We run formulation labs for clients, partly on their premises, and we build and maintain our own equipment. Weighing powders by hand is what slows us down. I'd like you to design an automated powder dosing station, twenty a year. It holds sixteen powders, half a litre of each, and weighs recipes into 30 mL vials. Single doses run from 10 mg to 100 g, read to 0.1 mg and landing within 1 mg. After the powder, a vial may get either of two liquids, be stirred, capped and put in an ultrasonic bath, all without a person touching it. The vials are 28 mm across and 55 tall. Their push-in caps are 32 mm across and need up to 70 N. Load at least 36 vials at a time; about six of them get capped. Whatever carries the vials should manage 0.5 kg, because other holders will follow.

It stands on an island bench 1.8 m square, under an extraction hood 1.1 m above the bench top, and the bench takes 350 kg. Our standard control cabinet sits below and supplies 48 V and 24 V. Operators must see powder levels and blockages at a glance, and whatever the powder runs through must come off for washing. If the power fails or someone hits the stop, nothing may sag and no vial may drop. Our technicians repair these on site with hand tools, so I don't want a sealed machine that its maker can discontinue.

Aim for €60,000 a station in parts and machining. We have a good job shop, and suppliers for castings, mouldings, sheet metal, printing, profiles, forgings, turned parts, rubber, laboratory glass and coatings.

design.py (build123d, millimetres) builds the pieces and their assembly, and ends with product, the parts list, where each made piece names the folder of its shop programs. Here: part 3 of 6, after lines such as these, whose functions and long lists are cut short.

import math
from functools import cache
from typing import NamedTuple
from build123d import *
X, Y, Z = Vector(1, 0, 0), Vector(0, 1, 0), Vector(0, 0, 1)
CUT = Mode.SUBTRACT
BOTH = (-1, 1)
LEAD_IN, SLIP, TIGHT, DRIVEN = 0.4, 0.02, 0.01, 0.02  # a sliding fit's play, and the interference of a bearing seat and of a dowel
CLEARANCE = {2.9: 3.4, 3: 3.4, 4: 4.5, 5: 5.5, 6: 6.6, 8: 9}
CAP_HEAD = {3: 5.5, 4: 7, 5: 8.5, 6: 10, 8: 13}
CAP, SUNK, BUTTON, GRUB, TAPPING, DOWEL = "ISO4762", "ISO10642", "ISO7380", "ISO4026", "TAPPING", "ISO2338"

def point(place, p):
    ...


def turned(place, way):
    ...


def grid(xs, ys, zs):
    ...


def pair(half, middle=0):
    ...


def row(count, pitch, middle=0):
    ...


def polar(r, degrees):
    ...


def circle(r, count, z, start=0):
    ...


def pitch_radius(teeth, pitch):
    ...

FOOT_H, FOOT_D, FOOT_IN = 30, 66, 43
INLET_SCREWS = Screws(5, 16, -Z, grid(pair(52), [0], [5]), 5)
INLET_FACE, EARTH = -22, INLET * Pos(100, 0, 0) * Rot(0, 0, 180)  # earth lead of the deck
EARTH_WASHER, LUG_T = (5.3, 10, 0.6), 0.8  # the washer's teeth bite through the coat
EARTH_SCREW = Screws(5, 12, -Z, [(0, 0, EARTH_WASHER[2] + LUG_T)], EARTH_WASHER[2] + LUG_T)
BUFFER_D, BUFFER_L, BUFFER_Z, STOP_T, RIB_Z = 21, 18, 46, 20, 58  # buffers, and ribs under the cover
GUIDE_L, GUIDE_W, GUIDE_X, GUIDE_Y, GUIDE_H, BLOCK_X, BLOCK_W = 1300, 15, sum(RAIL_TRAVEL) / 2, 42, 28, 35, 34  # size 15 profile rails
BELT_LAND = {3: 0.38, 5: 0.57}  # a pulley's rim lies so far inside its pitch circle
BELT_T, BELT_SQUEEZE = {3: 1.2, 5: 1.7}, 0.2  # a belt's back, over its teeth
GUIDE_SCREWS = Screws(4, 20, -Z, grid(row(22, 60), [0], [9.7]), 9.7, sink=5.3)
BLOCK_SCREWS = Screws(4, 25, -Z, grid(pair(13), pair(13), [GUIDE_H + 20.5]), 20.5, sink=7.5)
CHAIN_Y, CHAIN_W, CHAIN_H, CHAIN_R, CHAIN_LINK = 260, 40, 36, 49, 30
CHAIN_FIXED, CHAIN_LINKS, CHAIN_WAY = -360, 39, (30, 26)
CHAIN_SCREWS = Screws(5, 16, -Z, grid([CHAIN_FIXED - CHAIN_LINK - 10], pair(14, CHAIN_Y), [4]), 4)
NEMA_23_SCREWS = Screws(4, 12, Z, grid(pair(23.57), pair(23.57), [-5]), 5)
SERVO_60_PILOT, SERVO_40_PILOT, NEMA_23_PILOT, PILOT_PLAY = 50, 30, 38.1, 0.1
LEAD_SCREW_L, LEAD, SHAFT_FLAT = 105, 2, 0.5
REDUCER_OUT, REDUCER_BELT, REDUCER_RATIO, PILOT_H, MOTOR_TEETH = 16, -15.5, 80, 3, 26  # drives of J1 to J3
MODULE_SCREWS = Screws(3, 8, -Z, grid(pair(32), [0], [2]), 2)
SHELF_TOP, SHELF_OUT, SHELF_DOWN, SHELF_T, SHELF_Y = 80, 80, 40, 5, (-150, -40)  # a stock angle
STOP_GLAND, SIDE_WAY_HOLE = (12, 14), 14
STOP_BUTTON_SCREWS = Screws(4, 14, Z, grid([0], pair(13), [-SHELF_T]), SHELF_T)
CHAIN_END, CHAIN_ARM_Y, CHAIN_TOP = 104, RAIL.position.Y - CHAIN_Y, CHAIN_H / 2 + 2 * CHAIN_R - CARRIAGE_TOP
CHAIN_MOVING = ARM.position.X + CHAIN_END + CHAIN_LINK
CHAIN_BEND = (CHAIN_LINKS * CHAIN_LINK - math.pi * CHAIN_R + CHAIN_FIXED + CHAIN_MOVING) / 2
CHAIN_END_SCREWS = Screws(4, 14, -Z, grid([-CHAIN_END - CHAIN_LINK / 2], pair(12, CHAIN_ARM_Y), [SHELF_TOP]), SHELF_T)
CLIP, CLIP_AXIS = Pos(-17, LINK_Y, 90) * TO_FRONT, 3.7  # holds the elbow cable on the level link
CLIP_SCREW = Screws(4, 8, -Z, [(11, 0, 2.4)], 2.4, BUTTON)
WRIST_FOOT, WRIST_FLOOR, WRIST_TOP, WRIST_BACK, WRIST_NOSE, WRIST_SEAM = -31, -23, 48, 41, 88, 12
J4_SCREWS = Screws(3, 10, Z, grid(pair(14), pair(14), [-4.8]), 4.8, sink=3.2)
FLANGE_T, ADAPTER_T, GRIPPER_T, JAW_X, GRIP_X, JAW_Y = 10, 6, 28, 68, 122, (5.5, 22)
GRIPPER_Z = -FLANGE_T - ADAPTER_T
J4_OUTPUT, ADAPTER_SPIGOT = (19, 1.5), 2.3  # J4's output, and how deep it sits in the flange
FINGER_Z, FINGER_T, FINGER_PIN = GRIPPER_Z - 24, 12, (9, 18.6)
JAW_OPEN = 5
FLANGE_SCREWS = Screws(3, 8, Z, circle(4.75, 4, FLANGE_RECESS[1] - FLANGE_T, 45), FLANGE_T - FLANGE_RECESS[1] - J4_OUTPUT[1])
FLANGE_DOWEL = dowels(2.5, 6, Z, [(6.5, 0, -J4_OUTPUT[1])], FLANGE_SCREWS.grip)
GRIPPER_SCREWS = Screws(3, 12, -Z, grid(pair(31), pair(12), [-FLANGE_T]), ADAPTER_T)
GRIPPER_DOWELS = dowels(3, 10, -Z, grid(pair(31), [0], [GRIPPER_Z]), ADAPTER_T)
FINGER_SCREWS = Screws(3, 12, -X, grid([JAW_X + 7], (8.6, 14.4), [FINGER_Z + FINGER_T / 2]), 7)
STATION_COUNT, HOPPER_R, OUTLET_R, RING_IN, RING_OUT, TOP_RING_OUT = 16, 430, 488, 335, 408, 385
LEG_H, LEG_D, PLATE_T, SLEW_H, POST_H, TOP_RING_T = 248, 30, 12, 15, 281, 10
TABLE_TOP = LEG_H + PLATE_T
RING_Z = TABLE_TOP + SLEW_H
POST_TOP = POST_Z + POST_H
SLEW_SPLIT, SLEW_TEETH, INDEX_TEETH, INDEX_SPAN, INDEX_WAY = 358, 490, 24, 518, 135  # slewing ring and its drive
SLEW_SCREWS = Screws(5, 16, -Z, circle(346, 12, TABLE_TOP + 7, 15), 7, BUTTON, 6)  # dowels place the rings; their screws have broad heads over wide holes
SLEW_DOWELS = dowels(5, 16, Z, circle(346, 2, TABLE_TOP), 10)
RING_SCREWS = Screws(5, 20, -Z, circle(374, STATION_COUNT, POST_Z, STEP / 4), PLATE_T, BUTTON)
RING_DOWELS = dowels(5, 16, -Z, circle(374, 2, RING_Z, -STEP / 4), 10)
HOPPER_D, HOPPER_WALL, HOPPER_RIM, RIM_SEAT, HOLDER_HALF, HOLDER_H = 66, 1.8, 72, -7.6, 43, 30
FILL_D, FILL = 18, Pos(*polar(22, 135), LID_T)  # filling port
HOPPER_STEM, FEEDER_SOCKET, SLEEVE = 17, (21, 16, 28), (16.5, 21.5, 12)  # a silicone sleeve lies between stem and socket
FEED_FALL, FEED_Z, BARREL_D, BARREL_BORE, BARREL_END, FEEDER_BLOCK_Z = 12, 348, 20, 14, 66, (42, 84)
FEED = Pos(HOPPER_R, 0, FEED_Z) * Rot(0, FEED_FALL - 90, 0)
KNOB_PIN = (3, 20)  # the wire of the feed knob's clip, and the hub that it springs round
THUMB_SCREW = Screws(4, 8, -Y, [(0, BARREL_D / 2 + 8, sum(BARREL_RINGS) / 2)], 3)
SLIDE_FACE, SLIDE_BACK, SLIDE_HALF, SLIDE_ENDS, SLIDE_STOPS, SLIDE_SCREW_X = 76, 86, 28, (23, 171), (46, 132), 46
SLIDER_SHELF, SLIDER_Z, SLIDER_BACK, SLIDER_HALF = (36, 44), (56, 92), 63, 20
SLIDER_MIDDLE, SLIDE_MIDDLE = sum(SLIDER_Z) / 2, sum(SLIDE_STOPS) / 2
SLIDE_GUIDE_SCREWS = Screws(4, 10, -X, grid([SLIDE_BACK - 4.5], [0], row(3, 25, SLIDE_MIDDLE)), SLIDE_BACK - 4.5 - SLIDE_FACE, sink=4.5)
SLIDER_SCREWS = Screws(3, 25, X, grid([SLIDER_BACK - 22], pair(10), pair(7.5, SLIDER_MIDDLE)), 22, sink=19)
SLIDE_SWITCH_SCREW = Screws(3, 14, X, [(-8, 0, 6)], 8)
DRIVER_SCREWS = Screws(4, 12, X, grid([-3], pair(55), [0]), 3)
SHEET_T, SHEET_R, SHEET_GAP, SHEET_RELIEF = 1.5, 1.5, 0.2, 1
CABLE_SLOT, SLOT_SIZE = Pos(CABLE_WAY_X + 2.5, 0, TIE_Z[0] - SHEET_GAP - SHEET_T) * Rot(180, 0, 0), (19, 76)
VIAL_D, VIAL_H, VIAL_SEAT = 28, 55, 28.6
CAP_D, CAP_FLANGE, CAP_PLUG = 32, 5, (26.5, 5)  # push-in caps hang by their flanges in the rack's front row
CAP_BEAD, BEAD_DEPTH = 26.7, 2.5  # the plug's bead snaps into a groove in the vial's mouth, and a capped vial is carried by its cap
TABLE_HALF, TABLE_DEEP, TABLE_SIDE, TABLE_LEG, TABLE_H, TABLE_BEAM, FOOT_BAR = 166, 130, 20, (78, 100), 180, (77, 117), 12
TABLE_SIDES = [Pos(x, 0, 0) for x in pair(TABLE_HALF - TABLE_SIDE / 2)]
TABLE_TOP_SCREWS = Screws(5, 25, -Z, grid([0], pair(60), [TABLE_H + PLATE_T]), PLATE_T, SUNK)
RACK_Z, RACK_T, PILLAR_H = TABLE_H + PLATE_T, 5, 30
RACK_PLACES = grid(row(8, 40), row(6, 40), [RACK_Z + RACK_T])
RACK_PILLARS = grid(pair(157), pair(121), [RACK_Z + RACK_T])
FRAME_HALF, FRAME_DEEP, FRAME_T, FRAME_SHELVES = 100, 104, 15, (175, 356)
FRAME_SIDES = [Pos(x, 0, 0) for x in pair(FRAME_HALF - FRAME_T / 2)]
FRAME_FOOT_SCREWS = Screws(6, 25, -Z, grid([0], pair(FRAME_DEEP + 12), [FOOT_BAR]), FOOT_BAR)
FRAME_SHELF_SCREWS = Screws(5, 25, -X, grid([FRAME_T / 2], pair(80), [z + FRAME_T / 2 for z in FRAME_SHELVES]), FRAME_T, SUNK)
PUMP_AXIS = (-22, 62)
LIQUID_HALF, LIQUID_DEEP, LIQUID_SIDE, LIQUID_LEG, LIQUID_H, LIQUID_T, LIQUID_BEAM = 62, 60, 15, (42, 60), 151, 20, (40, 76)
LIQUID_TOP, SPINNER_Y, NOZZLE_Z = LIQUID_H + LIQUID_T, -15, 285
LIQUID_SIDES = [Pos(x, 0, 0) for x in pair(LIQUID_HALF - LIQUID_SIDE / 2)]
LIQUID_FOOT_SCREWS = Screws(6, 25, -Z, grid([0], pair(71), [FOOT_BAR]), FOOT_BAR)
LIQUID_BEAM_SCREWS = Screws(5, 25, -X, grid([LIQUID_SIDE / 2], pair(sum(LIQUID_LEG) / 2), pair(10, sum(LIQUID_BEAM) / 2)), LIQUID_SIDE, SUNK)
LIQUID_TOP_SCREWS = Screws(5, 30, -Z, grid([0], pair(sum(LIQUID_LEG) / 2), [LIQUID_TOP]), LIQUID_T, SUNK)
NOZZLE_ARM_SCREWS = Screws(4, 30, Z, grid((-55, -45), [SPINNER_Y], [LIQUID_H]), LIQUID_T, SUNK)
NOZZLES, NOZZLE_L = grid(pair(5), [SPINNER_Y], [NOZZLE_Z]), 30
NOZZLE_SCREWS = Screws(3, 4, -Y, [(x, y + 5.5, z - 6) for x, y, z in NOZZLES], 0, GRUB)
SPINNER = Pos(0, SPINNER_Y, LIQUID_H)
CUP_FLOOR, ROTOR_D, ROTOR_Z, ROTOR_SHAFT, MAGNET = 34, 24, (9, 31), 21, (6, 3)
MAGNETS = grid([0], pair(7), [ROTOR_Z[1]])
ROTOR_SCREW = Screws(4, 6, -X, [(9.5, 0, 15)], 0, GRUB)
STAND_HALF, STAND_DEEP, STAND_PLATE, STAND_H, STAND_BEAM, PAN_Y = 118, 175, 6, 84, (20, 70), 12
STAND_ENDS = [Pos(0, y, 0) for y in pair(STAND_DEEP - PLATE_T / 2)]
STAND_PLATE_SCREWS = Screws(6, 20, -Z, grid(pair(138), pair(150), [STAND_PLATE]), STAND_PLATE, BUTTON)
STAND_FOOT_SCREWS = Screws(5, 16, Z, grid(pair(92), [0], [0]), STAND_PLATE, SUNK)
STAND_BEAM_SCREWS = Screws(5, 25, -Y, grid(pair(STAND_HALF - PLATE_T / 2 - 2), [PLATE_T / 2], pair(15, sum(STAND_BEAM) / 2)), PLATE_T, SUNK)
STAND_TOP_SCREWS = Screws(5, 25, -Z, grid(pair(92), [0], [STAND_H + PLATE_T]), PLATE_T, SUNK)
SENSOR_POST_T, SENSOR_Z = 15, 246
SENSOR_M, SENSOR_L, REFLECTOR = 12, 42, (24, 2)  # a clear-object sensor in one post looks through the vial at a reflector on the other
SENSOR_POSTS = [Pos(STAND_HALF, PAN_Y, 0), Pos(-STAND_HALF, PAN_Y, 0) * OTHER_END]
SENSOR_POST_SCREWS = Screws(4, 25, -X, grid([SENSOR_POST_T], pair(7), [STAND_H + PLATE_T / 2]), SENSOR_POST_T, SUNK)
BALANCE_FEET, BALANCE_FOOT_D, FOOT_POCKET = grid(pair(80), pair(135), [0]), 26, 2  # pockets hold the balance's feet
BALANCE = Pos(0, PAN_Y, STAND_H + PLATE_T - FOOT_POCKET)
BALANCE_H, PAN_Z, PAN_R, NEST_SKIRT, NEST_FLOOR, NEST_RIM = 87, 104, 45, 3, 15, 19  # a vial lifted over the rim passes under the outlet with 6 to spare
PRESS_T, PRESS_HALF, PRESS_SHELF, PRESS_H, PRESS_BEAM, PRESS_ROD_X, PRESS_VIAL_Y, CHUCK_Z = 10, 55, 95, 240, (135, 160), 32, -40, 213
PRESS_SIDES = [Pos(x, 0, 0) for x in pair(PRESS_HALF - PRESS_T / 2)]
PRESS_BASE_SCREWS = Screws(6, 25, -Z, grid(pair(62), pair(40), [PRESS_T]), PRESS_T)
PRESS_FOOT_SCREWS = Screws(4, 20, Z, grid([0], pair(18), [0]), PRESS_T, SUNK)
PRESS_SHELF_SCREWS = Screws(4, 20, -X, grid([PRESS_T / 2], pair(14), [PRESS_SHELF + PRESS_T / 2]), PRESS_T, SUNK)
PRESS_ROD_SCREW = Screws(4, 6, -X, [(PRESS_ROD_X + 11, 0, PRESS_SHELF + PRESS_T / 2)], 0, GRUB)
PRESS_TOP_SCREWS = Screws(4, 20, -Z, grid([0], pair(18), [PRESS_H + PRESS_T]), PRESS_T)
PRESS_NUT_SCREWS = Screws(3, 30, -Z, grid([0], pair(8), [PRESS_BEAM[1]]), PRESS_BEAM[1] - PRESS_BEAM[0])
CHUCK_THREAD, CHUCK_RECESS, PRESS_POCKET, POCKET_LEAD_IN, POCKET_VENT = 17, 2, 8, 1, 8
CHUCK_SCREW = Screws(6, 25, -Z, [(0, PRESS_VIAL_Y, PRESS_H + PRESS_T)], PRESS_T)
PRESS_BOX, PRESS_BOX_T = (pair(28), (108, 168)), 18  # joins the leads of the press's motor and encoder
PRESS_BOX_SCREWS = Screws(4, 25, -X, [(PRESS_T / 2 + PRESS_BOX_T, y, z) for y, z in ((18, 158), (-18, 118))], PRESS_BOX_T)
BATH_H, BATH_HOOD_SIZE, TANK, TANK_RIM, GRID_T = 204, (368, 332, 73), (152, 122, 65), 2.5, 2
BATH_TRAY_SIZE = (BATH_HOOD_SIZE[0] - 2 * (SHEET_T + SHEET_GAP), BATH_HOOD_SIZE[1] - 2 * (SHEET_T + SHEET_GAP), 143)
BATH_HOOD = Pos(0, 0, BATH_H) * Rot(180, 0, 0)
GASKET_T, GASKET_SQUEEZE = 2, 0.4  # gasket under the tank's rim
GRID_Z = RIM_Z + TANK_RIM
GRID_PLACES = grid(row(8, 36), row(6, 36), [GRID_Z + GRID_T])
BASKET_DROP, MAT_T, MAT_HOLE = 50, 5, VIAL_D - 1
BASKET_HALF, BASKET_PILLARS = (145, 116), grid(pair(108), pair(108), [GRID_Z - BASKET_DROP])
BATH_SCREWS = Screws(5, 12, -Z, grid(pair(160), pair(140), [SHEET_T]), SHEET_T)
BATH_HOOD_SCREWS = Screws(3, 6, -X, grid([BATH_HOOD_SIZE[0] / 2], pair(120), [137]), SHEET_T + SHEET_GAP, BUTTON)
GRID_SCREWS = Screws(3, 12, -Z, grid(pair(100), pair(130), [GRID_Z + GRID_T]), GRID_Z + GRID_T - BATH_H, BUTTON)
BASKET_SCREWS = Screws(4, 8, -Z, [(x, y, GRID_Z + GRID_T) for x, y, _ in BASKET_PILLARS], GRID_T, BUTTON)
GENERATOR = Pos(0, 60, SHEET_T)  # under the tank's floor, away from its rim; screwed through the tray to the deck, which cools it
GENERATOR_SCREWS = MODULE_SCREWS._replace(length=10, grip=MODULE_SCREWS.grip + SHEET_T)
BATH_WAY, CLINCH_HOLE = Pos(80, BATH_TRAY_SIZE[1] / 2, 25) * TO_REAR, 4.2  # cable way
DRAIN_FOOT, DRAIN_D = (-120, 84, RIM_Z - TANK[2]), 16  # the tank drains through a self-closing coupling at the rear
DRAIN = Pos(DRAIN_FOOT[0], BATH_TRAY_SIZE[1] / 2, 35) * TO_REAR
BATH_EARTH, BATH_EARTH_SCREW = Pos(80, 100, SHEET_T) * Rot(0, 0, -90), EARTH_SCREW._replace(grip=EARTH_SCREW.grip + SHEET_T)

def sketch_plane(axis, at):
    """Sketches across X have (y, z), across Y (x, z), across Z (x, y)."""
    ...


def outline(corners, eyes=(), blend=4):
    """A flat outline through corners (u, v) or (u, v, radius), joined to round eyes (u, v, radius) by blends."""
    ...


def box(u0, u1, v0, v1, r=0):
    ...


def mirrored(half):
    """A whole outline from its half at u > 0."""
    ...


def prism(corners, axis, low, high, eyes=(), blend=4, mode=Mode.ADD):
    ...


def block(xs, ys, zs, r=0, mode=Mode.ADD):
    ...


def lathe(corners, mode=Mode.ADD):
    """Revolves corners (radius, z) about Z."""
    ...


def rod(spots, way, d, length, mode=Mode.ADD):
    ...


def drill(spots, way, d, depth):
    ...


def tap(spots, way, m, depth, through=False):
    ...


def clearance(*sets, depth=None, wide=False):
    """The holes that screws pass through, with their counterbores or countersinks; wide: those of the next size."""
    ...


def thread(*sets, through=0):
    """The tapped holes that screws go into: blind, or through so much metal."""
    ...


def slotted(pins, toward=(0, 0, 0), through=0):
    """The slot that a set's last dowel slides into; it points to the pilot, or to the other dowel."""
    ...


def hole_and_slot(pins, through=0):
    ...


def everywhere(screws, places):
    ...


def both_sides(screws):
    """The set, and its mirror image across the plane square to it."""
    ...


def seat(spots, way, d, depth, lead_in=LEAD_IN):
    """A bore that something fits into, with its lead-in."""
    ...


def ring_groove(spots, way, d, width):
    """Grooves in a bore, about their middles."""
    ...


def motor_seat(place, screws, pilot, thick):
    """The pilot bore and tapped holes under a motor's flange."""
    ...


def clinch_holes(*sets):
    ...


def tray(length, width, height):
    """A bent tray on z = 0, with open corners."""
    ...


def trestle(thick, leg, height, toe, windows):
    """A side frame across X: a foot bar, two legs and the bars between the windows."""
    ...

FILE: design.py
def make_table_top():
    with BuildPart() as top:
        block(pair(TABLE_HALF), pair(TABLE_DEEP), (TABLE_H, RACK_Z), 3)
        clearance(*everywhere(TABLE_TOP_SCREWS, TABLE_SIDES))
        tap([(x, y, RACK_Z) for x, y, _ in RACK_PILLARS], -Z, 4, PLATE_T, True)
    return top.part


def rack_plate(z, hole):
    block(pair(TABLE_HALF - 1), pair(TABLE_DEEP - 1), (z, z + RACK_T), 4)
    drill([(x, y, z) for x, y, _ in RACK_PLACES], Z, hole, RACK_T)
    drill([(x, y, z) for x, y, _ in RACK_PILLARS], Z, CLEARANCE[4], RACK_T)


def make_rack_floor():
    with BuildPart() as plate:
        rack_plate(RACK_Z, 12)
    return plate.part


def make_rack_top():
    with BuildPart() as plate:
        rack_plate(RACK_Z + RACK_T + PILLAR_H, VIAL_D + 1)
    return plate.part


def make_pump_frame_side():
    top = FRAME_SHELVES[1] + FRAME_T
    with BuildPart() as side:
        trestle(FRAME_T, (FRAME_DEEP - 20, FRAME_DEEP), top, FRAME_DEEP + 24, [(FOOT_BAR, FRAME_SHELVES[0] - 5), (FRAME_SHELVES[0] + 25, top - 20)])
        clearance(FRAME_FOOT_SCREWS, FRAME_SHELF_SCREWS)
    return side.part


def make_pump_shelf():
    with BuildPart() as shelf:
        block(pair(FRAME_HALF - FRAME_T), pair(FRAME_DEEP), (FRAME_SHELVES[0], FRAME_SHELVES[0] + FRAME_T))
        thread(*both_sides(FRAME_SHELF_SCREWS.moved(FRAME_SIDES[1])))
    return shelf.part


def make_liquid_stand_side():
    with BuildPart() as side:
        trestle(LIQUID_SIDE, LIQUID_LEG, LIQUID_H, 82, [(FOOT_BAR, LIQUID_H - 14)])
        clearance(LIQUID_FOOT_SCREWS, LIQUID_BEAM_SCREWS)
        thread(LIQUID_TOP_SCREWS)
    return side.part


def make_liquid_stand_beam():
    with BuildPart() as beam:
        block(pair(LIQUID_HALF - LIQUID_SIDE), pair(PLATE_T / 2), LIQUID_BEAM)
        thread(*both_sides(LIQUID_BEAM_SCREWS.moved(Pos(0, sum(LIQUID_LEG) / 2, 0) * LIQUID_SIDES[1])))
    return beam.part


def make_liquid_stand_top():
    with BuildPart() as top:
        block(pair(LIQUID_HALF), pair(LIQUID_DEEP), (LIQUID_H, LIQUID_TOP), 2)
        motor_seat(SPINNER, NEMA_23_SCREWS, NEMA_23_PILOT, LIQUID_T)
        clearance(*everywhere(LIQUID_TOP_SCREWS, LIQUID_SIDES), NOZZLE_ARM_SCREWS)
        drill([(-4, -LIQUID_DEEP, LIQUID_H + LIQUID_T / 2)], Y, 7, 12)
    return top.part


def make_nozzle_arm():
    with BuildPart() as arm:
        prism([(-LIQUID_HALF, LIQUID_TOP), (-38, LIQUID_TOP), (-38, LIQUID_TOP + 18, 4), (-48, LIQUID_TOP + 30, 4), (-48, NOZZLE_Z - 12, 4), (13, NOZZLE_Z - 12, 2), (13, NOZZLE_Z, 2), (-LIQUID_HALF, NOZZLE_Z, 3)], Y, *pair(PLATE_T / 2, SPINNER_Y))
        drill(NOZZLES, -Z, 3.1, 12)
        thread(NOZZLE_ARM_SCREWS)
        tap(NOZZLE_SCREWS.along(-0.5), -Y, NOZZLE_SCREWS.m, PLATE_T, True)
    return arm.part


def make_spinner_cup():
    bore, spigot, hollow, roof = VIAL_SEAT / 2, (NEMA_23_PILOT + PILOT_PLAY + 2 * DRIVEN) / 2, ROTOR_D / 2 + 2, ROTOR_Z[1] + 1
    with BuildPart() as cup:
        lathe([(0, roof), (hollow, roof), (hollow, LIQUID_T - 6), (spigot - 0.5, LIQUID_T - 6), (spigot, LIQUID_T - 5.5), (spigot, LIQUID_T), (21, LIQUID_T), (21, LIQUID_T + 1.5), (17, LIQUID_T + 4),
               (17, CUP_FLOOR + 9.5), (16.5, CUP_FLOOR + 10), (bore + 1.5, CUP_FLOOR + 10), (bore, CUP_FLOOR + 8), (bore, CUP_FLOOR), (0, CUP_FLOOR)])
    return cup.part


def make_stir_rotor():
    (low, high), r = ROTOR_Z, ROTOR_D / 2
    with BuildPart() as rotor:
        lathe([(4, low), (r - 0.5, low), (r, low + 0.5), (r, high - 0.5), (r - 0.5, high), (0, high), (0, ROTOR_SHAFT + 1), (4, ROTOR_SHAFT + 1)])
        drill(MAGNETS, -Z, MAGNET[0] + 0.1, MAGNET[1])
        thread(ROTOR_SCREW._replace(spots=ROTOR_SCREW.along(-2.5)), through=r)
    return rotor.part


def make_balance_plate():
    with BuildPart() as plate:
        block(pair(150), pair(190), (0, STAND_PLATE), 4)
        clearance(STAND_PLATE_SCREWS, *everywhere(STAND_FOOT_SCREWS, STAND_ENDS))
    return plate.part


def make_balance_stand_end():
    with BuildPart() as end:
        block(pair(STAND_HALF), pair(PLATE_T / 2), (STAND_PLATE, STAND_H))
        prism(box(-80, 80, 16, STAND_H - 10, 3), Y, *pair(PLATE_T / 2), mode=CUT)
        thread(STAND_FOOT_SCREWS, STAND_TOP_SCREWS)
        clearance(STAND_BEAM_SCREWS)
    return end.part


def make_balance_stand_beam():
    middle = Pos(STAND_BEAM_SCREWS.spots[0][0], 0, 0)
    with BuildPart() as beam:
        block(pair(PLATE_T / 2), pair(STAND_DEEP - PLATE_T), STAND_BEAM)
        thread(*both_sides(STAND_BEAM_SCREWS.moved(middle.inverse() * STAND_ENDS[1])))
    return beam.part


def make_balance_stand_top():
    with BuildPart() as top:
        block(pair(STAND_HALF), pair(STAND_DEEP), (STAND_H, STAND_H + PLATE_T))
        clearance(*everywhere(STAND_TOP_SCREWS, STAND_ENDS))
        thread(*everywhere(SENSOR_POST_SCREWS, SENSOR_POSTS))
        seat([point(BALANCE, (x, y, FOOT_POCKET)) for x, y, _ in BALANCE_FEET], -Z, BALANCE_FOOT_D + 0.4, FOOT_POCKET)
    return top.part


def make_sensor_post():
    with BuildPart() as post:
        block((0, SENSOR_POST_T), pair(15), (STAND_H - 4, SENSOR_Z + 14))
        clearance(SENSOR_POST_SCREWS)
        drill([(SENSOR_POST_T, 0, SENSOR_Z)], -X, SENSOR_M + 0.5, SENSOR_POST_T)
    return post.part


def make_vial_nest():  # its skirt centres it on the pan's rim
    bore, skirt = VIAL_SEAT / 2, PAN_R + 0.2
    with BuildPart() as nest:
        lathe([(0, 0), (skirt, 0), (skirt, 0.8 - NEST_SKIRT), (skirt + 0.8, -NEST_SKIRT), (skirt + 2, -NEST_SKIRT), (skirt + 2.3, 0.3 - NEST_SKIRT), (skirt + 2.3, 2.5), (22, 2.5), (18, 6.5), (18, NEST_RIM),
               (bore + 3, NEST_RIM), (bore, NEST_RIM - 3), (bore, NEST_FLOOR), (0, NEST_FLOOR)])
    return nest.part


def make_press_base():
    with BuildPart() as base:
        block(pair(72), pair(50), (0, PRESS_T), 4)
        clearance(PRESS_BASE_SCREWS, *everywhere(PRESS_FOOT_SCREWS, PRESS_SIDES))
    return base.part


def make_press_side():
    with BuildPart() as side:
        block(pair(PRESS_T / 2), pair(30), (PRESS_T, PRESS_H))
        thread(PRESS_FOOT_SCREWS, PRESS_TOP_SCREWS)
        thread(PRESS_BOX_SCREWS, through=PRESS_T)
        clearance(PRESS_SHELF_SCREWS)
    return side.part


def make_press_shelf():
    with BuildPart() as shelf:
        block(pair(PRESS_HALF - PRESS_T), pair(30), (PRESS_SHELF, PRESS_SHELF + PRESS_T))
        motor_seat(Pos(0, 0, PRESS_SHELF), NEMA_23_SCREWS, NEMA_23_PILOT, PRESS_T)
        seat(grid(pair(PRESS_ROD_X), [0], [PRESS_SHELF + PRESS_T]), -Z, 10, PRESS_T)
        thread(*both_sides(PRESS_SHELF_SCREWS.moved(PRESS_SIDES[1])))
        thread(*both_sides(PRESS_ROD_SCREW._replace(spots=PRESS_ROD_SCREW.along(-2))), through=PRESS_HALF - PRESS_T - PRESS_ROD_X)
    return shelf.part


def make_press_top():
    with BuildPart() as top:
        block(pair(PRESS_HALF), (PRESS_VIAL_Y - 20, 30), (PRESS_H, PRESS_H + PRESS_T), 3)
        seat(grid(pair(PRESS_ROD_X), [0], [PRESS_H]), Z, 10.2, PRESS_T)
        clearance(*everywhere(PRESS_TOP_SCREWS, PRESS_SIDES), CHUCK_SCREW)
    return top.part


def make_press_beam():
    low, high = PRESS_BEAM
    with BuildPart() as beam:
        prism(mirrored([(20, PRESS_VIAL_Y - 19, 12), (20, -14, 8), (43, -14, 3), (43, 14, 3)]), Z, low, high)
        seat(grid(pair(PRESS_ROD_X), [0], [high]), -Z, 14, high - low)
        drill([(0, 0, high)], -Z, 10.4, high - low)
        seat([(0, PRESS_VIAL_Y, high)], -Z, VIAL_SEAT, PRESS_POCKET, POCKET_LEAD_IN)
        drill([(0, PRESS_VIAL_Y, high)], -Z, POCKET_VENT, high - low)
        clearance(PRESS_NUT_SCREWS)
    return beam.part


def make_cap_chuck():
    bore, roof = CAP_D / 2 + 0.5, CHUCK_Z + CHUCK_RECESS
    with BuildPart() as chuck:
        lathe([(0, roof), (bore, roof), (bore, CHUCK_Z + 1), (bore + 1, CHUCK_Z), (18.5, CHUCK_Z), (19, CHUCK_Z + 0.5), (19, PRESS_H - 0.5), (18.5, PRESS_H), (0, PRESS_H)])
        tap([(0, 0, PRESS_H)], -Z, 6, CHUCK_THREAD)
    return chuck.part


def make_bath_tray():
    with BuildPart() as case:
        tray(*BATH_TRAY_SIZE)
        clearance(BATH_SCREWS, GENERATOR_SCREWS.moved(GENERATOR))
        clinch_holes(*both_sides(BATH_HOOD_SCREWS))
        drill([BATH_WAY.position], -Y, SIDE_WAY_HOLE, SHEET_T)
        drill([DRAIN.position], -Y, DRAIN_D + 0.5, SHEET_T)
        drill([BATH_EARTH.position], -Z, CLEARANCE[EARTH_SCREW.m], SHEET_T)
    return case.part


def make_bath_hood():
    with BuildPart() as hood:
        tray(*BATH_HOOD_SIZE)
        block(pair(TANK[0] + 1), pair(TANK[1] + 1), (0, SHEET_T), 12, CUT)
        clearance(*[s.seen_from(BATH_HOOD) for s in both_sides(BATH_HOOD_SCREWS)])
        clinch_holes(GRID_SCREWS.seen_from(BATH_HOOD))
    return hood.part


def make_bath_gasket():
    with BuildPart() as gasket:
        block(pair(TANK[0] + 20), pair(TANK[1] + 32), (BATH_H, BATH_H + GASKET_T), 10)
        block(pair(TANK[0] + 1), pair(TANK[1] + 1), (BATH_H, BATH_H + GASKET_T), 12, CUT)
        clearance(GRID_SCREWS)
    return gasket.part


def make_bath_grid():
    with BuildPart() as plate:
        block(pair(158), pair(137), (GRID_Z, GRID_Z + GRID_T), 6)
        drill(GRID_PLACES, -Z, VIAL_D + 1, GRID_T)
        clearance(GRID_SCREWS, BASKET_SCREWS)
    return plate.part


def make_bath_mat():  # closed-cell EPDM foam
    with BuildPart() as mat:
        block(*map(pair, BASKET_HALF), (GRID_Z - MAT_T, GRID_Z), 10)
        drill([(x, y, GRID_Z) for x, y, _ in GRID_PLACES], -Z, MAT_HOLE, MAT_T)
        drill([(x, y, GRID_Z) for x, y, _ in BASKET_PILLARS], -Z, 9, MAT_T)
    return mat.part


def make_bath_basket():
    top = GRID_Z - BASKET_DROP
    with BuildPart() as plate:
        block(*map(pair, BASKET_HALF), (top - GRID_T, top), 10)
        drill([(x, y, top) for x, y, _ in GRID_PLACES], -Z, 12, GRID_T)
        drill(BASKET_PILLARS, -Z, CLEARANCE[4], GRID_T)
    return plate.part


# ================================================================ bought parts
UP = (Align.CENTER, Align.CENTER, Align.MIN)


def hexagon(across, low, high, mode=Mode.ADD):
    prism([polar(across / math.sqrt(3), a) for a in range(0, 360, 60)], Z, low, high, mode=mode)


@cache
def make_screw(head, m, length):
    r = m / 2
    shank = [(0, -length), (0.8 * r, -length), (r, 0.2 * r - length)]
    crown = {CAP: lambda: [(r, 0), (CAP_HEAD[m] / 2, 0), (CAP_HEAD[m] / 2, 0.9 * m), (0.45 * CAP_HEAD[m], m), (0, m)],
             SUNK: lambda: [(r, -0.62 * m), (1.12 * m, 0), (0, 0)],
             BUTTON: lambda: [(r, 0), (0.95 * m, 0), (0.95 * m, 0.08 * m), (0.7 * m, 0.38 * m), (0.38 * m, 0.55 * m), (0, 0.55 * m)],
             TAPPING: lambda: [(r, 0), (2.8, 0), (2.8, 1.4), (1.6, 2.4), (0, 2.4)],
             GRUB: lambda: [(r, 0), (0, 0)]}[head]()
    top = crown[-1][1]
    with BuildPart() as screw:
        lathe(shank + crown)
        hexagon({CAP: 0.8, GRUB: 0.5}.get(head, 0.6) * m, top - 0.45 * m, top, CUT)
    return screw.part


def make_tube(inside, outside, length):
    with BuildPart() as tube:
        lathe(box(inside / 2, outside / 2, 0, length))
    return tube.part


def make_pin(d, length):
    with BuildPart() as pin:
        lathe([(0, 0), (0.4 * d, 0), (d / 2, 0.1 * d), (d / 2, length - 0.1 * d), (0.4 * d, length), (0, length)])
    return pin.part


def make_inner_ring(bore, outside, width):
    return make_tube(bore, bore + 0.32 * (outside - bore), width)


def make_outer_ring(bore, outside, width, flange=None):
    shield, race = (bore + 0.32 * (outside - bore)) / 2 + 0.05, (outside - 0.3 * (outside - bore)) / 2
    with BuildPart() as ring:
        lathe([(shield, 0.3), (race, 0.3), (race, 0), (outside / 2, 0), (outside / 2, width), (race, width), (race, width - 0.3), (shield, width - 0.3)])
        if flange:
            lathe(box(outside / 2, flange[0] / 2, width - flange[1], width))
    return ring.part


def make_nut(m, across, high):
    with BuildPart() as nut:
        hexagon(across, 0, high)
        Hole(m / 2)
    return nut.part


def make_square_nut(m, across, high):
    with BuildPart() as nut:
        block(pair(across / 2), pair(across / 2), (0, high))
        Hole(m / 2)
    return nut.part


def make_clinch_nut(blind=False):
    with BuildPart() as nut:
        lathe([(1.5, -0.9), (CLINCH_HOLE / 2, -0.9), (CLINCH_HOLE / 2, 0), (3.15, 0), (3.15, 1.5), *([(2.2, 1.5), (2.2, 8), (0, 8), (0, 6.5), (1.5, 6.5)] if blind else [(1.5, 1.5)])])
    return nut.part


def make_pillar(m, across, high, stud):
    with BuildPart() as pillar:
        hexagon(across, 0, high)
        rod([(0, 0, 0)], -Z, m, stud)
        drill([(0, 0, high)], -Z, m, 2.25 * m)
    return pillar.part


def make_o_ring(bore, cord):
    with BuildPart() as ring:
        Torus((bore + cord) / 2, cord / 2)
    return ring.part


def make_fill_plug():
    r = FILL_D / 2
    with BuildPart() as plug:
        lathe([(0, -8), (r - 0.6, -8), (r + 0.2, -5), (r + 0.2, 0), (r + 1.5, 0), (r + 1.5, 2.5, 1), (3, 2.5, 1), (3, 12, 1), (0, 12)])
    return plug.part


def make_vial_cap():
    r, (plug, deep) = CAP_D / 2, CAP_PLUG
    with BuildPart() as cap:
        lathe([(0, CAP_FLANGE), (r - 0.8, CAP_FLANGE), (r, CAP_FLANGE - 0.8), (r, 0), (plug / 2, 0), (plug / 2, 0.4 - BEAD_DEPTH), (CAP_BEAD / 2, 0.2 - BEAD_DEPTH), (CAP_BEAD / 2, -BEAD_DEPTH),
               (plug / 2 - 0.7, -deep), (plug / 2 - 1.5, -deep), (plug / 2 - 1.5, CAP_FLANGE - 1.2), (0, CAP_FLANGE - 1.2)])
    return cap.part


def make_magnet():
    with BuildPart() as magnet:
        Cylinder(MAGNET[0] / 2, MAGNET[1], align=UP)
        chamfer(magnet.edges().filter_by(GeomType.CIRCLE), 0.2)
    return magnet.part


def make_grommet(bore, hole, wall):
    r = hole / 2
    with BuildPart() as grommet:
        lathe([(bore / 2, -wall - 2), (r - 0.4, -wall - 2), (r + 0.6, -wall - 0.3), (r + 0.6, -wall), (r + 0.1, -wall), (r + 0.1, 0), (r + 2, 0), (r + 2, 2, 0.8), (bore / 2, 2)])
    return grommet.part


def make_slot_grommet():
    x, y = SLOT_SIZE[0] / 2, SLOT_SIZE[1] / 2
    with BuildPart() as grommet:
        for out, zs in ((2, (0, 2)), (0.1, (-SHEET_T, 0)), (0.6, (-SHEET_T - 1, -SHEET_T))):
            block(pair(x + out), pair(y + out), zs, 4 + out)
        block(pair(x - 2), pair(y - 2), (-SHEET_T - 1, 2), 2, CUT)
    return grommet.part


def make_cable_clip():
    with BuildPart() as clip:
        block((-1.5, 16), pair(5), (0, CLIP_SCREW.grip))
        rod([(0, -5, CLIP_AXIS)], Y, 7.3, 10)
        drill([(0, -5, CLIP_AXIS)], Y, 5, 10)
        clearance(CLIP_SCREW)
    return clip.part


def make_ring_terminal():
    with BuildPart() as terminal:
        prism(box(0, 10, -2, 2), Z, EARTH_WASHER[2], EARTH_SCREW.grip, [(0, 0, 4.75)], 2)
        rod([(7.3, 0, EARTH_WASHER[2] + 2.5)], X, 4.9, 10.5)
        drill(EARTH_SCREW.spots, -Z, 5.3, EARTH_SCREW.grip)
    return terminal.part


def make_foot():
    with BuildPart() as foot:
        lathe([(0, -FOOT_H), (25, -FOOT_H, 4), (FOOT_D / 2, -8, 3), (FOOT_D / 2, 0), (5, 0), (5, 18), (0, 18)])
    return foot.part


def make_buffer():
    with BuildPart() as buffer:
        lathe([(0, -8), (2.5, -8), (2.5, 0), (7.5, 0), (BUFFER_D / 2, 5, 6), (BUFFER_D / 2, BUFFER_L - 5, 6), (7.5, BUFFER_L), (0, BUFFER_L)])
    return buffer.part


def make_round_switch(m, length):
    with BuildPart() as switch:
        lathe([(0, 0), (m / 2, 0), (m / 2, -length), (2.5, -length), (2.5, -length - 6), (0, -length - 6)])
    return switch.part


def make_reflector():
    side, thick = REFLECTOR
    with BuildPart() as reflector:
        prism(box(*pair(side / 2), *pair(side / 2, SENSOR_Z), 2), X, -thick, 0)
    return reflector.part


def make_flat_switch():
    with BuildPart() as switch:
        block((-8, 0), pair(4), (-14, 12))
        clearance(SLIDE_SWITCH_SCREW)
    return switch.part


def make_knob_clip():
    """A hairpin clip about its knob's axis: the straight leg is the pin, the bent one springs round the hub, and the loop is pulled by hand."""
    wire, hub = KNOB_PIN
    r = wire / 2 - 0.1
    with BuildPart() as clip:
        Torus(hub / 2 + r + SLIP, r)
        block((-hub, 0), pair(hub), pair(wire), mode=CUT)
        block(pair(hub), (-hub, -0.08 * hub), pair(wire), mode=CUT)  # the leg gives 0.1 as it passes the hub's middle
        rod([(0, -14, 0)], Y, wire, 29)
        with Locations((0, 19, 0)):
            Torus(4, r)
    return clip.part


def make_thumb_screw():
    with BuildPart() as screw:
        lathe([(0, -THUMB_SCREW.length), (2, -THUMB_SCREW.length), (2, 0), (8, 0, 1), (8, 8, 1.5), (0, 8)])
    return screw.part


def guide_section(width, high, play=0):
    w = width / 2 + play
    return mirrored([(w, 0), (w, 0.45 * high), (w - 0.1 * width, 0.55 * high), (w - 0.1 * width, 0.72 * high), (w, 0.82 * high), (w, high + play)])


def make_rail_guide():
    with BuildPart() as guide:
        prism(guide_section(GUIDE_W, 15), X, *pair(GUIDE_L / 2))
        drill(GUIDE_SCREWS.spots, -Z, 4.5, GUIDE_SCREWS.grip)
        drill(GUIDE_SCREWS.spots, Z, 7.5, GUIDE_SCREWS.sink)
    return guide.part


def make_rail_block():
    with BuildPart() as runner:
        block(pair(20), pair(BLOCK_W / 2), (4.3, GUIDE_H))
        block(pair(30.5), pair(16.5), (4.3, GUIDE_H - 1))
        prism(guide_section(GUIDE_W, 15, 0.1), X, -31, 31, mode=CUT)
        drill(BLOCK_SCREWS.along(BLOCK_SCREWS.grip), -Z, 4, 5.5)
    return runner.part


def make_slide_guide():
    with BuildPart() as guide:
        prism([(SLIDE_FACE - v, u) for u, v in guide_section(12, 8)], Z, SLIDE_STOPS[0] + 0.5, SLIDE_STOPS[1] - 0.5)
        drill(SLIDE_GUIDE_SCREWS.along(SLIDE_GUIDE_SCREWS.grip), -X, 4, 6.5)
    return guide.part


def make_slide_block():
    with BuildPart() as runner:
        block((SLIDER_BACK, SLIDE_FACE - 3), pair(13.5), pair(17.3, SLIDER_MIDDLE))
        prism([(SLIDE_FACE - v, u) for u, v in guide_section(12, 8, 0.1)], Z, *SLIDE_STOPS, mode=CUT)
        drill(SLIDER_SCREWS.along(SLIDER_SCREWS.grip), X, 3, 3.8)
    return runner.part


def make_motor(size, screws, pilot, shaft, length, tail=0):
    """A square motor behind z = 0, with reliefs for its screws, and a round brake or encoder at its tail."""
    with BuildPart() as motor:
        block(pair(size / 2), pair(size / 2), (-length, 0), 2)
        rod([(0, 0, 0)], Z, pilot, 2)
        for x, y, z in grid(*[pair(abs(screws.spots[0][0]))] * 2, [-screws.grip]):
            reach = size / 2 + 10 - abs(x) + CAP_HEAD[screws.m] / 2 + 1
            block(pair(reach / 2, math.copysign(size / 2 + 10 - reach / 2, x)), pair(reach / 2, math.copysign(size / 2 + 10 - reach / 2, y)), (-length, z), 2.5, CUT)
        if tail:
            rod([(0, 0, -length)], -Z, size - 3, tail)
        clearance(screws)
        drill([(0, 0, 2)], -Z, shaft + 0.1, 14)
    return motor.part


def make_motor_plug():
    with BuildPart() as plug:
        block((20, 29), pair(6), (-15, -1), 1.5)
    return plug.part


def make_encoder_cap():
    with BuildPart() as cap:
        prism(mirrored([(12, -30), (30, -12), (30, 12), (12, 30)]), Z, -106, -86)
    return cap.part


def make_motor_shaft(d, length, flat=True):
    r = (d - SLIP * flat) / 2
    with BuildPart() as shaft:
        lathe([(0, -11.9), (r, -11.9), (r, length - 0.5), (r - 0.5, length), (0, length)])
        if flat:
            block((d / 2 - SHAFT_FLAT, d), pair(d), (length - 15, length), mode=CUT)
    return shaft.part


def make_lead_nut():
    """Its flange bears on z = 0, and its barrel points away from the motor."""
    with BuildPart() as nut:
        lathe([(4, -3.5), (11, -3.5), (11, 0), (5.1, 0), (5.1, 12), (4, 12)])
        drill(grid(pair(8), [0], [0]), -Z, 3, 3.5)
    return nut.part


def make_gear_motor():
    with BuildPart() as motor:
        lathe([(3.05, 2), (10, 2), (10, 0), (18, 0), (18, -28), (17.4, -28), (17.4, -29), (18, -29), (18, -62, 1.5), (0, -62), (0, -12), (3.05, -12)])
        drill(circle(14, 4, 0, 45), -Z, 3, 5.5)
    return motor.part


def make_reducer_housing(size):
    r, shaft, output = size.d / 2 - SLIP, size.shaft / 2 + 0.1, size.output / 2 + 0.1
    with BuildPart() as housing:
        lathe([(shaft, -10), (r - 1, -10), (r, -9), (r, -5), (size.flange / 2, -5), (size.flange / 2, 0), (r, 0), (r, size.high - 0.8), (r - 0.8, size.high), (output, size.high), (output, 3), (shaft, 3)])
        clearance(size.screws)
    return housing.part


def make_reducer_output(size):
    bore, r, pilot, top, screws = size.bore / 2, size.output / 2, (size.pilot - SLIP) / 2, REDUCER_OUT + PILOT_H, size.output_screws
    with BuildPart() as output:
        lathe([(bore, 3.1), (r, 3.1), (r, REDUCER_OUT), (pilot, REDUCER_OUT), (pilot, top - LEAD_IN), (pilot - LEAD_IN, top), (bore, top)])
        slotted(size.dowel)
        drill(screws.along(screws.grip), -Z, 3, 7.5)
    return output.part


def make_reducer_input(size):
    r = size.shaft / 2
    with BuildPart() as shaft:
        lathe(box(size.bore / 2, r, -21, 2.9))
        block((r - SHAFT_FLAT, r + 1), pair(6), (-21, -11), mode=CUT)
    return shaft.part


def rim(teeth, pitch):
    return pitch_radius(teeth, pitch) - BELT_LAND[pitch]


def make_pulley(teeth, pitch, width, bore, m=0, flanged=True):
    """A toothed pulley about its belt's middle."""
    r, inner, outer = rim(teeth, pitch), width / 2 + 0.5, width / 2 + (1.5 if width < 10 else 2 if width < 20 else 3)
    with BuildPart() as pulley:
        lathe([(bore / 2, -outer), (r + 0.6 * pitch, -outer), (r + 0.6 * pitch, -inner), (r, -inner), (r, inner), (r + 0.6 * pitch, inner), (r + 0.6 * pitch, outer), (bore / 2, outer)] if flanged else box(bore / 2, r, -outer, outer))
        if m:
            drill([(0, 0, 0)], X, m, r)
    return pulley.part


def make_belt(first, second, pitch, span, width):
    """An endless belt round a pulley at the origin and one on +X."""
    def loop(out):
        a, b = rim(first, pitch) + out, rim(second, pitch) + out
        lean = math.degrees(math.acos((a - b) / span))
        (x0, y0), (x1, y1) = polar(a, lean), polar(b, lean)
        return Wire([Edge.make_line((x0, y0), (span + x1, y1)), Edge.make_three_point_arc((span + x1, y1), (span + b, 0), (span + x1, -y1)),
                     Edge.make_line((span + x1, -y1), (x0, -y0)), Edge.make_three_point_arc((x0, -y0), (-a, 0), (x0, y0))])
    with BuildPart() as belt:
        extrude(Pos(0, 0, -width / 2) * Face(loop(BELT_T[pitch]), [loop(0)]), amount=width, dir=Z)
    return belt.part


def make_slewing_inner():
    with BuildPart() as ring:
        lathe(box(RING_IN, SLEW_SPLIT - 0.05, TABLE_TOP, RING_Z - 2))
        clearance(SLEW_SCREWS, wide=True)
        hole_and_slot(SLEW_DOWELS)
    return ring.part


def make_slewing_outer():
    with BuildPart() as ring:
        lathe(box(SLEW_SPLIT + 0.05, rim(SLEW_TEETH, 5), TABLE_TOP + 2, RING_Z))
        drill(RING_SCREWS.along(RING_SCREWS.grip), -Z, 5, 10)
        hole_and_slot(RING_DOWELS)
    return ring.part


def make_hopper():
    r, w, neck = HOPPER_D / 2, HOPPER_WALL, FEED_Z + FEEDER_SOCKET[1] + 2 - POST_TOP
    with BuildPart() as hopper:
        lathe([(r - w, RIM_SEAT + 4), (HOPPER_RIM / 2, RIM_SEAT + 4), (HOPPER_RIM / 2, RIM_SEAT), (r, RIM_SEAT), (r, -162, 14), (HOPPER_STEM / 2, neck + 12.5), (HOPPER_STEM / 2, neck), (7, neck), (7, neck + 13.5), (r - w, -161, 12)])
    return hopper.part

def make_feeder():
    """About its barrel's middle under the hopper, with +X outward."""
    axis = turned(FEED, Z)
    out, (socket, floor, mouth) = OUTLET_R - HOPPER_R, FEEDER_SOCKET
    length = BARREL_END + out / math.cos(math.radians(FEED_FALL))
    spout = [(5, -70), (6, -56), (10, -42), (10, -32), (14, -22), (14, -2), (10, 10), (10, 40), (12, 42), (12, 52), (7, 52), (7, 58), (10, 60), (10, 70)]
    bore = [(3, -70), (4, -56), (7.8, -42), (7.8, -32), (11.8, -22), (11.8, -2), (7.8, 10), (7.8, 42)]
    with BuildPart() as feeder:
        rod([axis * BARREL_END], -axis, BARREL_D, length)
        lathe([(0, 0), (9.5, 0), (9.5, 12), (socket / 2 + 2, floor - 2), (socket / 2 + 2, mouth), (0, mouth)])
        revolve(Pos(out, 0, 0) * Plane.XZ * outline([(0, -70), *spout, (0, 70)]), Axis((out, 0, 0), Z))
        drill([axis * BARREL_END], -axis, BARREL_BORE, length)
        lathe([(0, 0), (6.5, 0), (6.5, floor), (socket / 2, floor), (socket / 2, mouth), (0, mouth)], CUT)
        revolve(Pos(out, 0, 0) * Plane.XZ * outline([(0, -70), *bore, (0, 42)]), Axis((out, 0, 0), Z), mode=CUT)
    return feeder.part


def make_vial():
    r = VIAL_D / 2
    with BuildPart() as vial:
        lathe([(0, 0), (r - 1, 0), (r, 1), (r, VIAL_H), (r - 0.8, VIAL_H), (r - 0.8, 1.2), (0, 1.2)])
        ring_groove([(0, 0, VIAL_H - BEAD_DEPTH)], Z, CAP_BEAD + 0.1, 1.2)
    return vial.part


def make_wrist_servo():
    with BuildPart() as servo:
        block(pair(18), pair(18), (0, 24), 3)
        lathe([(0, 24), (16, 24), (16, 64), (0, 64)])
        drill([(0, 0, 0)], Z, J4_OUTPUT[0] + 0.1, 6)
        drill(J4_SCREWS.along(J4_SCREWS.grip), Z, 3, 6.5)
    return servo.part


def make_wrist_servo_output():
    with BuildPart() as output:
        lathe(box(0, (J4_OUTPUT[0] - SLIP) / 2, -J4_OUTPUT[1], WRIST_FLOOR - WRIST_FOOT + 6.9))
        drill(FLANGE_SCREWS.along(FLANGE_SCREWS.grip), Z, 3, 6.5)
        slotted(FLANGE_DOWEL)
    return output.part


def make_gripper_case():
    with BuildPart() as case:
        block((-45, JAW_X - 8), pair(29), (GRIPPER_Z - GRIPPER_T, GRIPPER_Z), 3)
        block((JAW_X - 24, JAW_X), pair(JAW_Y[1] + JAW_OPEN), (FINGER_Z - 0.05, FINGER_Z + FINGER_T + 0.05), mode=CUT)
        rod([(-45, -20, GRIPPER_Z - GRIPPER_T / 2)], -X, 11, 9)
        drill(GRIPPER_SCREWS.along(GRIPPER_SCREWS.grip), -Z, 3, 7.5)
        hole_and_slot(GRIPPER_DOWELS)
    return case.part


def make_gripper_jaw():
    with BuildPart() as jaw:
        block((JAW_X - 17.95, JAW_X), JAW_Y, (FINGER_Z, FINGER_Z + FINGER_T))
        rack = (FINGER_Z + FINGER_T / 2 + 0.4, FINGER_Z + FINGER_T)
        block((JAW_X - 23.95, JAW_X - 18.7), (-JAW_Y[1] / 2, JAW_Y[1]), rack)
        block((JAW_X - 20, JAW_X - 17), JAW_Y, rack)
        drill(FINGER_SCREWS.along(FINGER_SCREWS.grip), -X, 3, 6.5)
    return jaw.part


def make_module():
    with BuildPart() as module:
        block(pair(36), pair(18), (0, 2))
        block(pair(27), pair(18), (2, 52), 1.5)
        clearance(MODULE_SCREWS)
    return module.part


def make_driver():
    with BuildPart() as driver:
        block((-3, 0), pair(59), pair(14))
        block((-75, -3), pair(49), pair(14))
        block((-84, -75), (-42, 30), (-12, -2))  # terminals
        clearance(DRIVER_SCREWS)
    return driver.part


def plug_key(m, play=0, mode=Mode.ADD):
    """The keyed nose of a plug."""
    r = m / 2 - 2 + play
    prism([(-0.7 * r, -0.7 * r, 1), (0.7 * r, -0.7 * r, 1), (0.7 * r, 0.7 * r, 0.6 * r), (-0.7 * r, 0.7 * r, 0.6 * r)], Z, 1 - play, 7, mode=mode)


def make_socket(m):
    with BuildPart() as socket:
        lathe([(0, -10), (m / 2, -10), (m / 2, 0), (m / 2 + 2.5, 0), (m / 2 + 2.5, 3), (m / 2, 3), (m / 2, 7), (0, 7)])
        plug_key(m, 0.05, CUT)
    return socket.part


def make_plug(m):
    r = m / 2
    with BuildPart() as plug:
        lathe([(0, 7), (r + 1.5, 7), (r + 1.5, 7 + 0.7 * m), (r, 8 + 0.7 * m), (r, 7 + 1.6 * m), (0.6 * r, 7 + 2.2 * m), (0, 7 + 2.2 * m)])
        plug_key(m)
    return plug.part


def make_angled_plug():
    with BuildPart() as plug:
        lathe([(0, 7), (9.5, 7), (9.5, 16), (8.5, 17), (8.5, 33, 3), (0, 33)])
        rod([(0, 0, 24)], -Y, 14, 26)
        rod([(0, -26, 24)], -Y, 10, 10)
        plug_key(16)
    return plug.part


def make_inlet():
    with BuildPart() as inlet:
        block(pair(60), pair(22), (0, 5), 4)
        block(pair(44), pair(18), (5, 48), 5)
        clearance(INLET_SCREWS)
    return inlet.part


def make_cable_entry():
    with BuildPart() as entry:
        prism(box(-39, 39, 8, 44, 3), Y, INLET_FACE, -18)
    return entry.part


def make_stop_box():
    with BuildPart() as case:
        block(pair(21), pair(21), (0, 22), 4)
        rod([(0, 0, 0)], -Z, *STOP_GLAND)
        drill(STOP_BUTTON_SCREWS.along(STOP_BUTTON_SCREWS.grip), Z, 4, 10.5)
    return case.part


def make_stop_lid():
    with BuildPart() as lid:
        block(pair(21), pair(21), (22, 32), 4)
    return lid.part


def make_stop_button():
    with BuildPart() as button:
        lathe([(0, 32), (9, 32), (9, 39), (15, 41, 1), (15, 50, 5), (0, 52)])
    return button.part


def make_chain_foot():
    with BuildPart() as bracket:
        block((CHAIN_FIXED - CHAIN_LINK, CHAIN_FIXED), pair(CHAIN_W / 2, CHAIN_Y), (0, CHAIN_H))
        block((CHAIN_FIXED - CHAIN_LINK, CHAIN_FIXED), pair(CHAIN_WAY[0] / 2, CHAIN_Y), pair(CHAIN_WAY[1] / 2, CHAIN_H / 2), mode=CUT)
        block((CHAIN_FIXED - CHAIN_LINK - 20, CHAIN_FIXED), pair(CHAIN_W / 2, CHAIN_Y), (0, CHAIN_SCREWS.grip))
        clearance(CHAIN_SCREWS)
    return bracket.part


def make_chain_end():
    with BuildPart() as bracket:
        block((-CHAIN_END - CHAIN_LINK, -CHAIN_END), pair(CHAIN_W / 2, CHAIN_ARM_Y), (CHAIN_TOP - CHAIN_H / 2, SHELF_TOP - SHELF_T), 2)
        block((-CHAIN_END - CHAIN_LINK, -CHAIN_END - 3), (CHAIN_ARM_Y - CHAIN_WAY[0] / 2, CHAIN_ARM_Y + CHAIN_W / 2), (CHAIN_TOP - CHAIN_WAY[1] / 2, 58), mode=CUT)
        drill(CHAIN_END_SCREWS.along(CHAIN_END_SCREWS.grip), -Z, 4, 10.5)
    return bracket.part


def along_chain(run):
    """The place so far along the drag chain from its fixed end, with +X the way it runs."""
    lower = CHAIN_BEND - CHAIN_FIXED
    turn = min(max(run - lower, 0) / CHAIN_R, math.pi)
    return Pos(CHAIN_BEND, CHAIN_Y, CHAIN_H / 2 + CHAIN_R) * Rot(0, -math.degrees(turn), 0) * Pos(run - lower - turn * CHAIN_R, 0, -CHAIN_R)


def make_drag_chain(moving):
    """Its links as two runs, one that lies on the deck and one that goes with the carriage"""
    def band(width, high, mode):
        middle, inner, outer = CHAIN_H / 2 + CHAIN_R, CHAIN_R - high / 2, CHAIN_R + high / 2
        with BuildSketch(sketch_plane(Y, CHAIN_Y - width / 2), mode=Mode.PRIVATE) as side:
            with BuildLine():
                Polyline((CHAIN_BEND, middle - outer), (CHAIN_FIXED, middle - outer), (CHAIN_FIXED, middle - inner), (CHAIN_BEND, middle - inner))
                Polyline((CHAIN_BEND, middle + inner), (CHAIN_MOVING, middle + inner), (CHAIN_MOVING, middle + outer), (CHAIN_BEND, middle + outer))
                for r in (inner, outer):
                    CenterArc((CHAIN_BEND, middle), r, -90, 180)
            make_face()
        extrude(side.sketch, amount=width, dir=Y, mode=mode)
    with BuildPart() as chain:
        band(CHAIN_W, CHAIN_H, Mode.ADD)
        band(*CHAIN_WAY, CUT)
        with Locations(*[along_chain((k + 0.5) * CHAIN_LINK) for k in range(CHAIN_LINKS)]):  # between the cross bars
            Box(CHAIN_LINK / 2, CHAIN_WAY[0], CHAIN_H + 4, mode=CUT)
        with Locations(*[along_chain(k * CHAIN_LINK) * Pos(0, y, 0) for k in range(1, CHAIN_LINKS) for y in pair(CHAIN_W / 2)]):  # the links' seams
            Box(1.5, 3, CHAIN_H + 4, mode=CUT)
        split(bisect_by=Plane.XY.offset(CHAIN_H + (4.5 if moving else 4)), keep=Keep.TOP if moving else Keep.BOTTOM)
    return chain.part


def balance_plan(inset, low, high):
    prism(mirrored([(30, -178 + inset, 150), (107 - inset, -162 + inset, 12), (107 - inset, 163 - inset, 20)]), Z, low, high)


BALANCE_SLOPE = [(-180, 38), (-108, 72)]


def make_balance_foot():
    with BuildPart() as foot:
        balance_plan(7, 5, 19)
        rod(BALANCE_FEET, Z, BALANCE_FOOT_D, 5)
    return foot.part


def make_balance_case():
    (y0, z0), (y1, z1) = BALANCE_SLOPE
    with BuildPart() as case:
        balance_plan(0, 19, BALANCE_H)
        prism([(y0, z0), (y1, z1), (-72, BALANCE_H, 30), (0, BALANCE_H), (0, 120), (y0, 120)], X, -120, 120, mode=CUT)
        for side in BOTH:
            prism([(side * 108, 55), (side * 92, BALANCE_H + 1), (side * 108, BALANCE_H + 1)], Y, -180, 170, mode=CUT)
            prism([(-152, 19), (-60, 53, 260), (60, 53, 260), (152, 19), (128, 19), (56, 45, 240), (-56, 45, 240), (-128, 19)], X, *sorted((side * 105, side * 108)), mode=CUT)  # the arched seam of its side panel
    return case.part


def make_balance_display():
    (y0, z0), (y1, z1) = BALANCE_SLOPE
    slope = Plane((0, y1, z1), X, (0, z0 - z1, y1 - y0))
    with BuildPart() as display:
        extrude(slope * outline(mirrored([(30, -72, 150), (100, -57, 6), (95, -3, 6)])), amount=1.2, dir=slope.z_dir)
        extrude(slope.offset(1.2) * outline(box(-62, 62, -42, -12, 2)), amount=0.5, dir=-slope.z_dir, mode=CUT)  # window and keys
        for u in row(5, 26):
            extrude(slope.offset(1.2) * outline(box(u - 10, u + 10, -56, -48, 2)), amount=0.5, dir=slope.z_dir)
    return display.part


def make_balance_pan():
    with BuildPart() as pan:
        lathe([(0, BALANCE_H), (8, BALANCE_H), (8, PAN_Z - 4), (PAN_R, PAN_Z - 3), (PAN_R, PAN_Z), (0, PAN_Z)])
    return pan.part


def make_balance_shield():
    with BuildPart() as shield:
        lathe([(50, BALANCE_H), (72, BALANCE_H), (72, BALANCE_H + 26), (69, BALANCE_H + 26), (69, BALANCE_H + 4), (50, BALANCE_H + 4)])
    return shield.part


def make_pump_case():
    with BuildPart() as case:
        prism(box(-75, 75, 5, 145, 6), Y, 0, 194)
        rod(grid(pair(58), (20, 174), [5]), -Z, 18, 5)
    return case.part


def make_pump_head():
    x, z = PUMP_AXIS
    with BuildPart() as head:
        prism([(x - 50, z - 38, 22), (x + 50, z - 38, 22), (x + 50, z + 50, 10), (x, z + 66, 90), (x - 50, z + 50, 10)], Y, -42, 0)
        prism([(x - 44, z - 34, 22), (x + 44, z - 34, 22), (x + 44, z + 24, 30), (x - 44, z + 24, 30)], Y, -51, -42)
        prism([(x - 43, z - 33, 21), (x + 43, z - 33, 21), (x + 43, z - 2, 8), (x, z + 22, 45), (x - 43, z - 2, 8)], Y, -55, -51)  # the arched cover of its rollers
        prism(box(x - 40, x + 40, z + 36, z + 46, 3), Y, -49, -42)  # the lever that opens it
        drill([(x, -55, z)], Y, 14.1, 17)
    return head.part


def make_pump_screw():
    with BuildPart() as screw:
        lathe([(0, 0), (5.5, 0), (5.5, 4, 1), (0, 4)])
        block(pair(6), pair(0.6), (2.5, 4), mode=CUT)
    return screw.part


def make_pump_panel():
    with BuildPart() as panel:
        prism(box(34, 68, 28, 130, 4), Y, -1.5, 0)
        rod([(51, -1.5, 80)], -Y, 20, 14)
        rod(grid(pair(8, 51), [-1.5], (42, 56)), -Y, 9, 1.2)  # keys
    return panel.part


def make_pump_display():
    with BuildPart() as display:
        prism(box(38, 64, 102, 118, 1), Y, -2.2, -1.5)
    return display.part


def make_junction_box():
    with BuildPart() as case:
        prism(box(*PRESS_BOX[0], *PRESS_BOX[1], 4), X, PRESS_T / 2, PRESS_T / 2 + PRESS_BOX_T)
        clearance(PRESS_BOX_SCREWS)
    return case.part
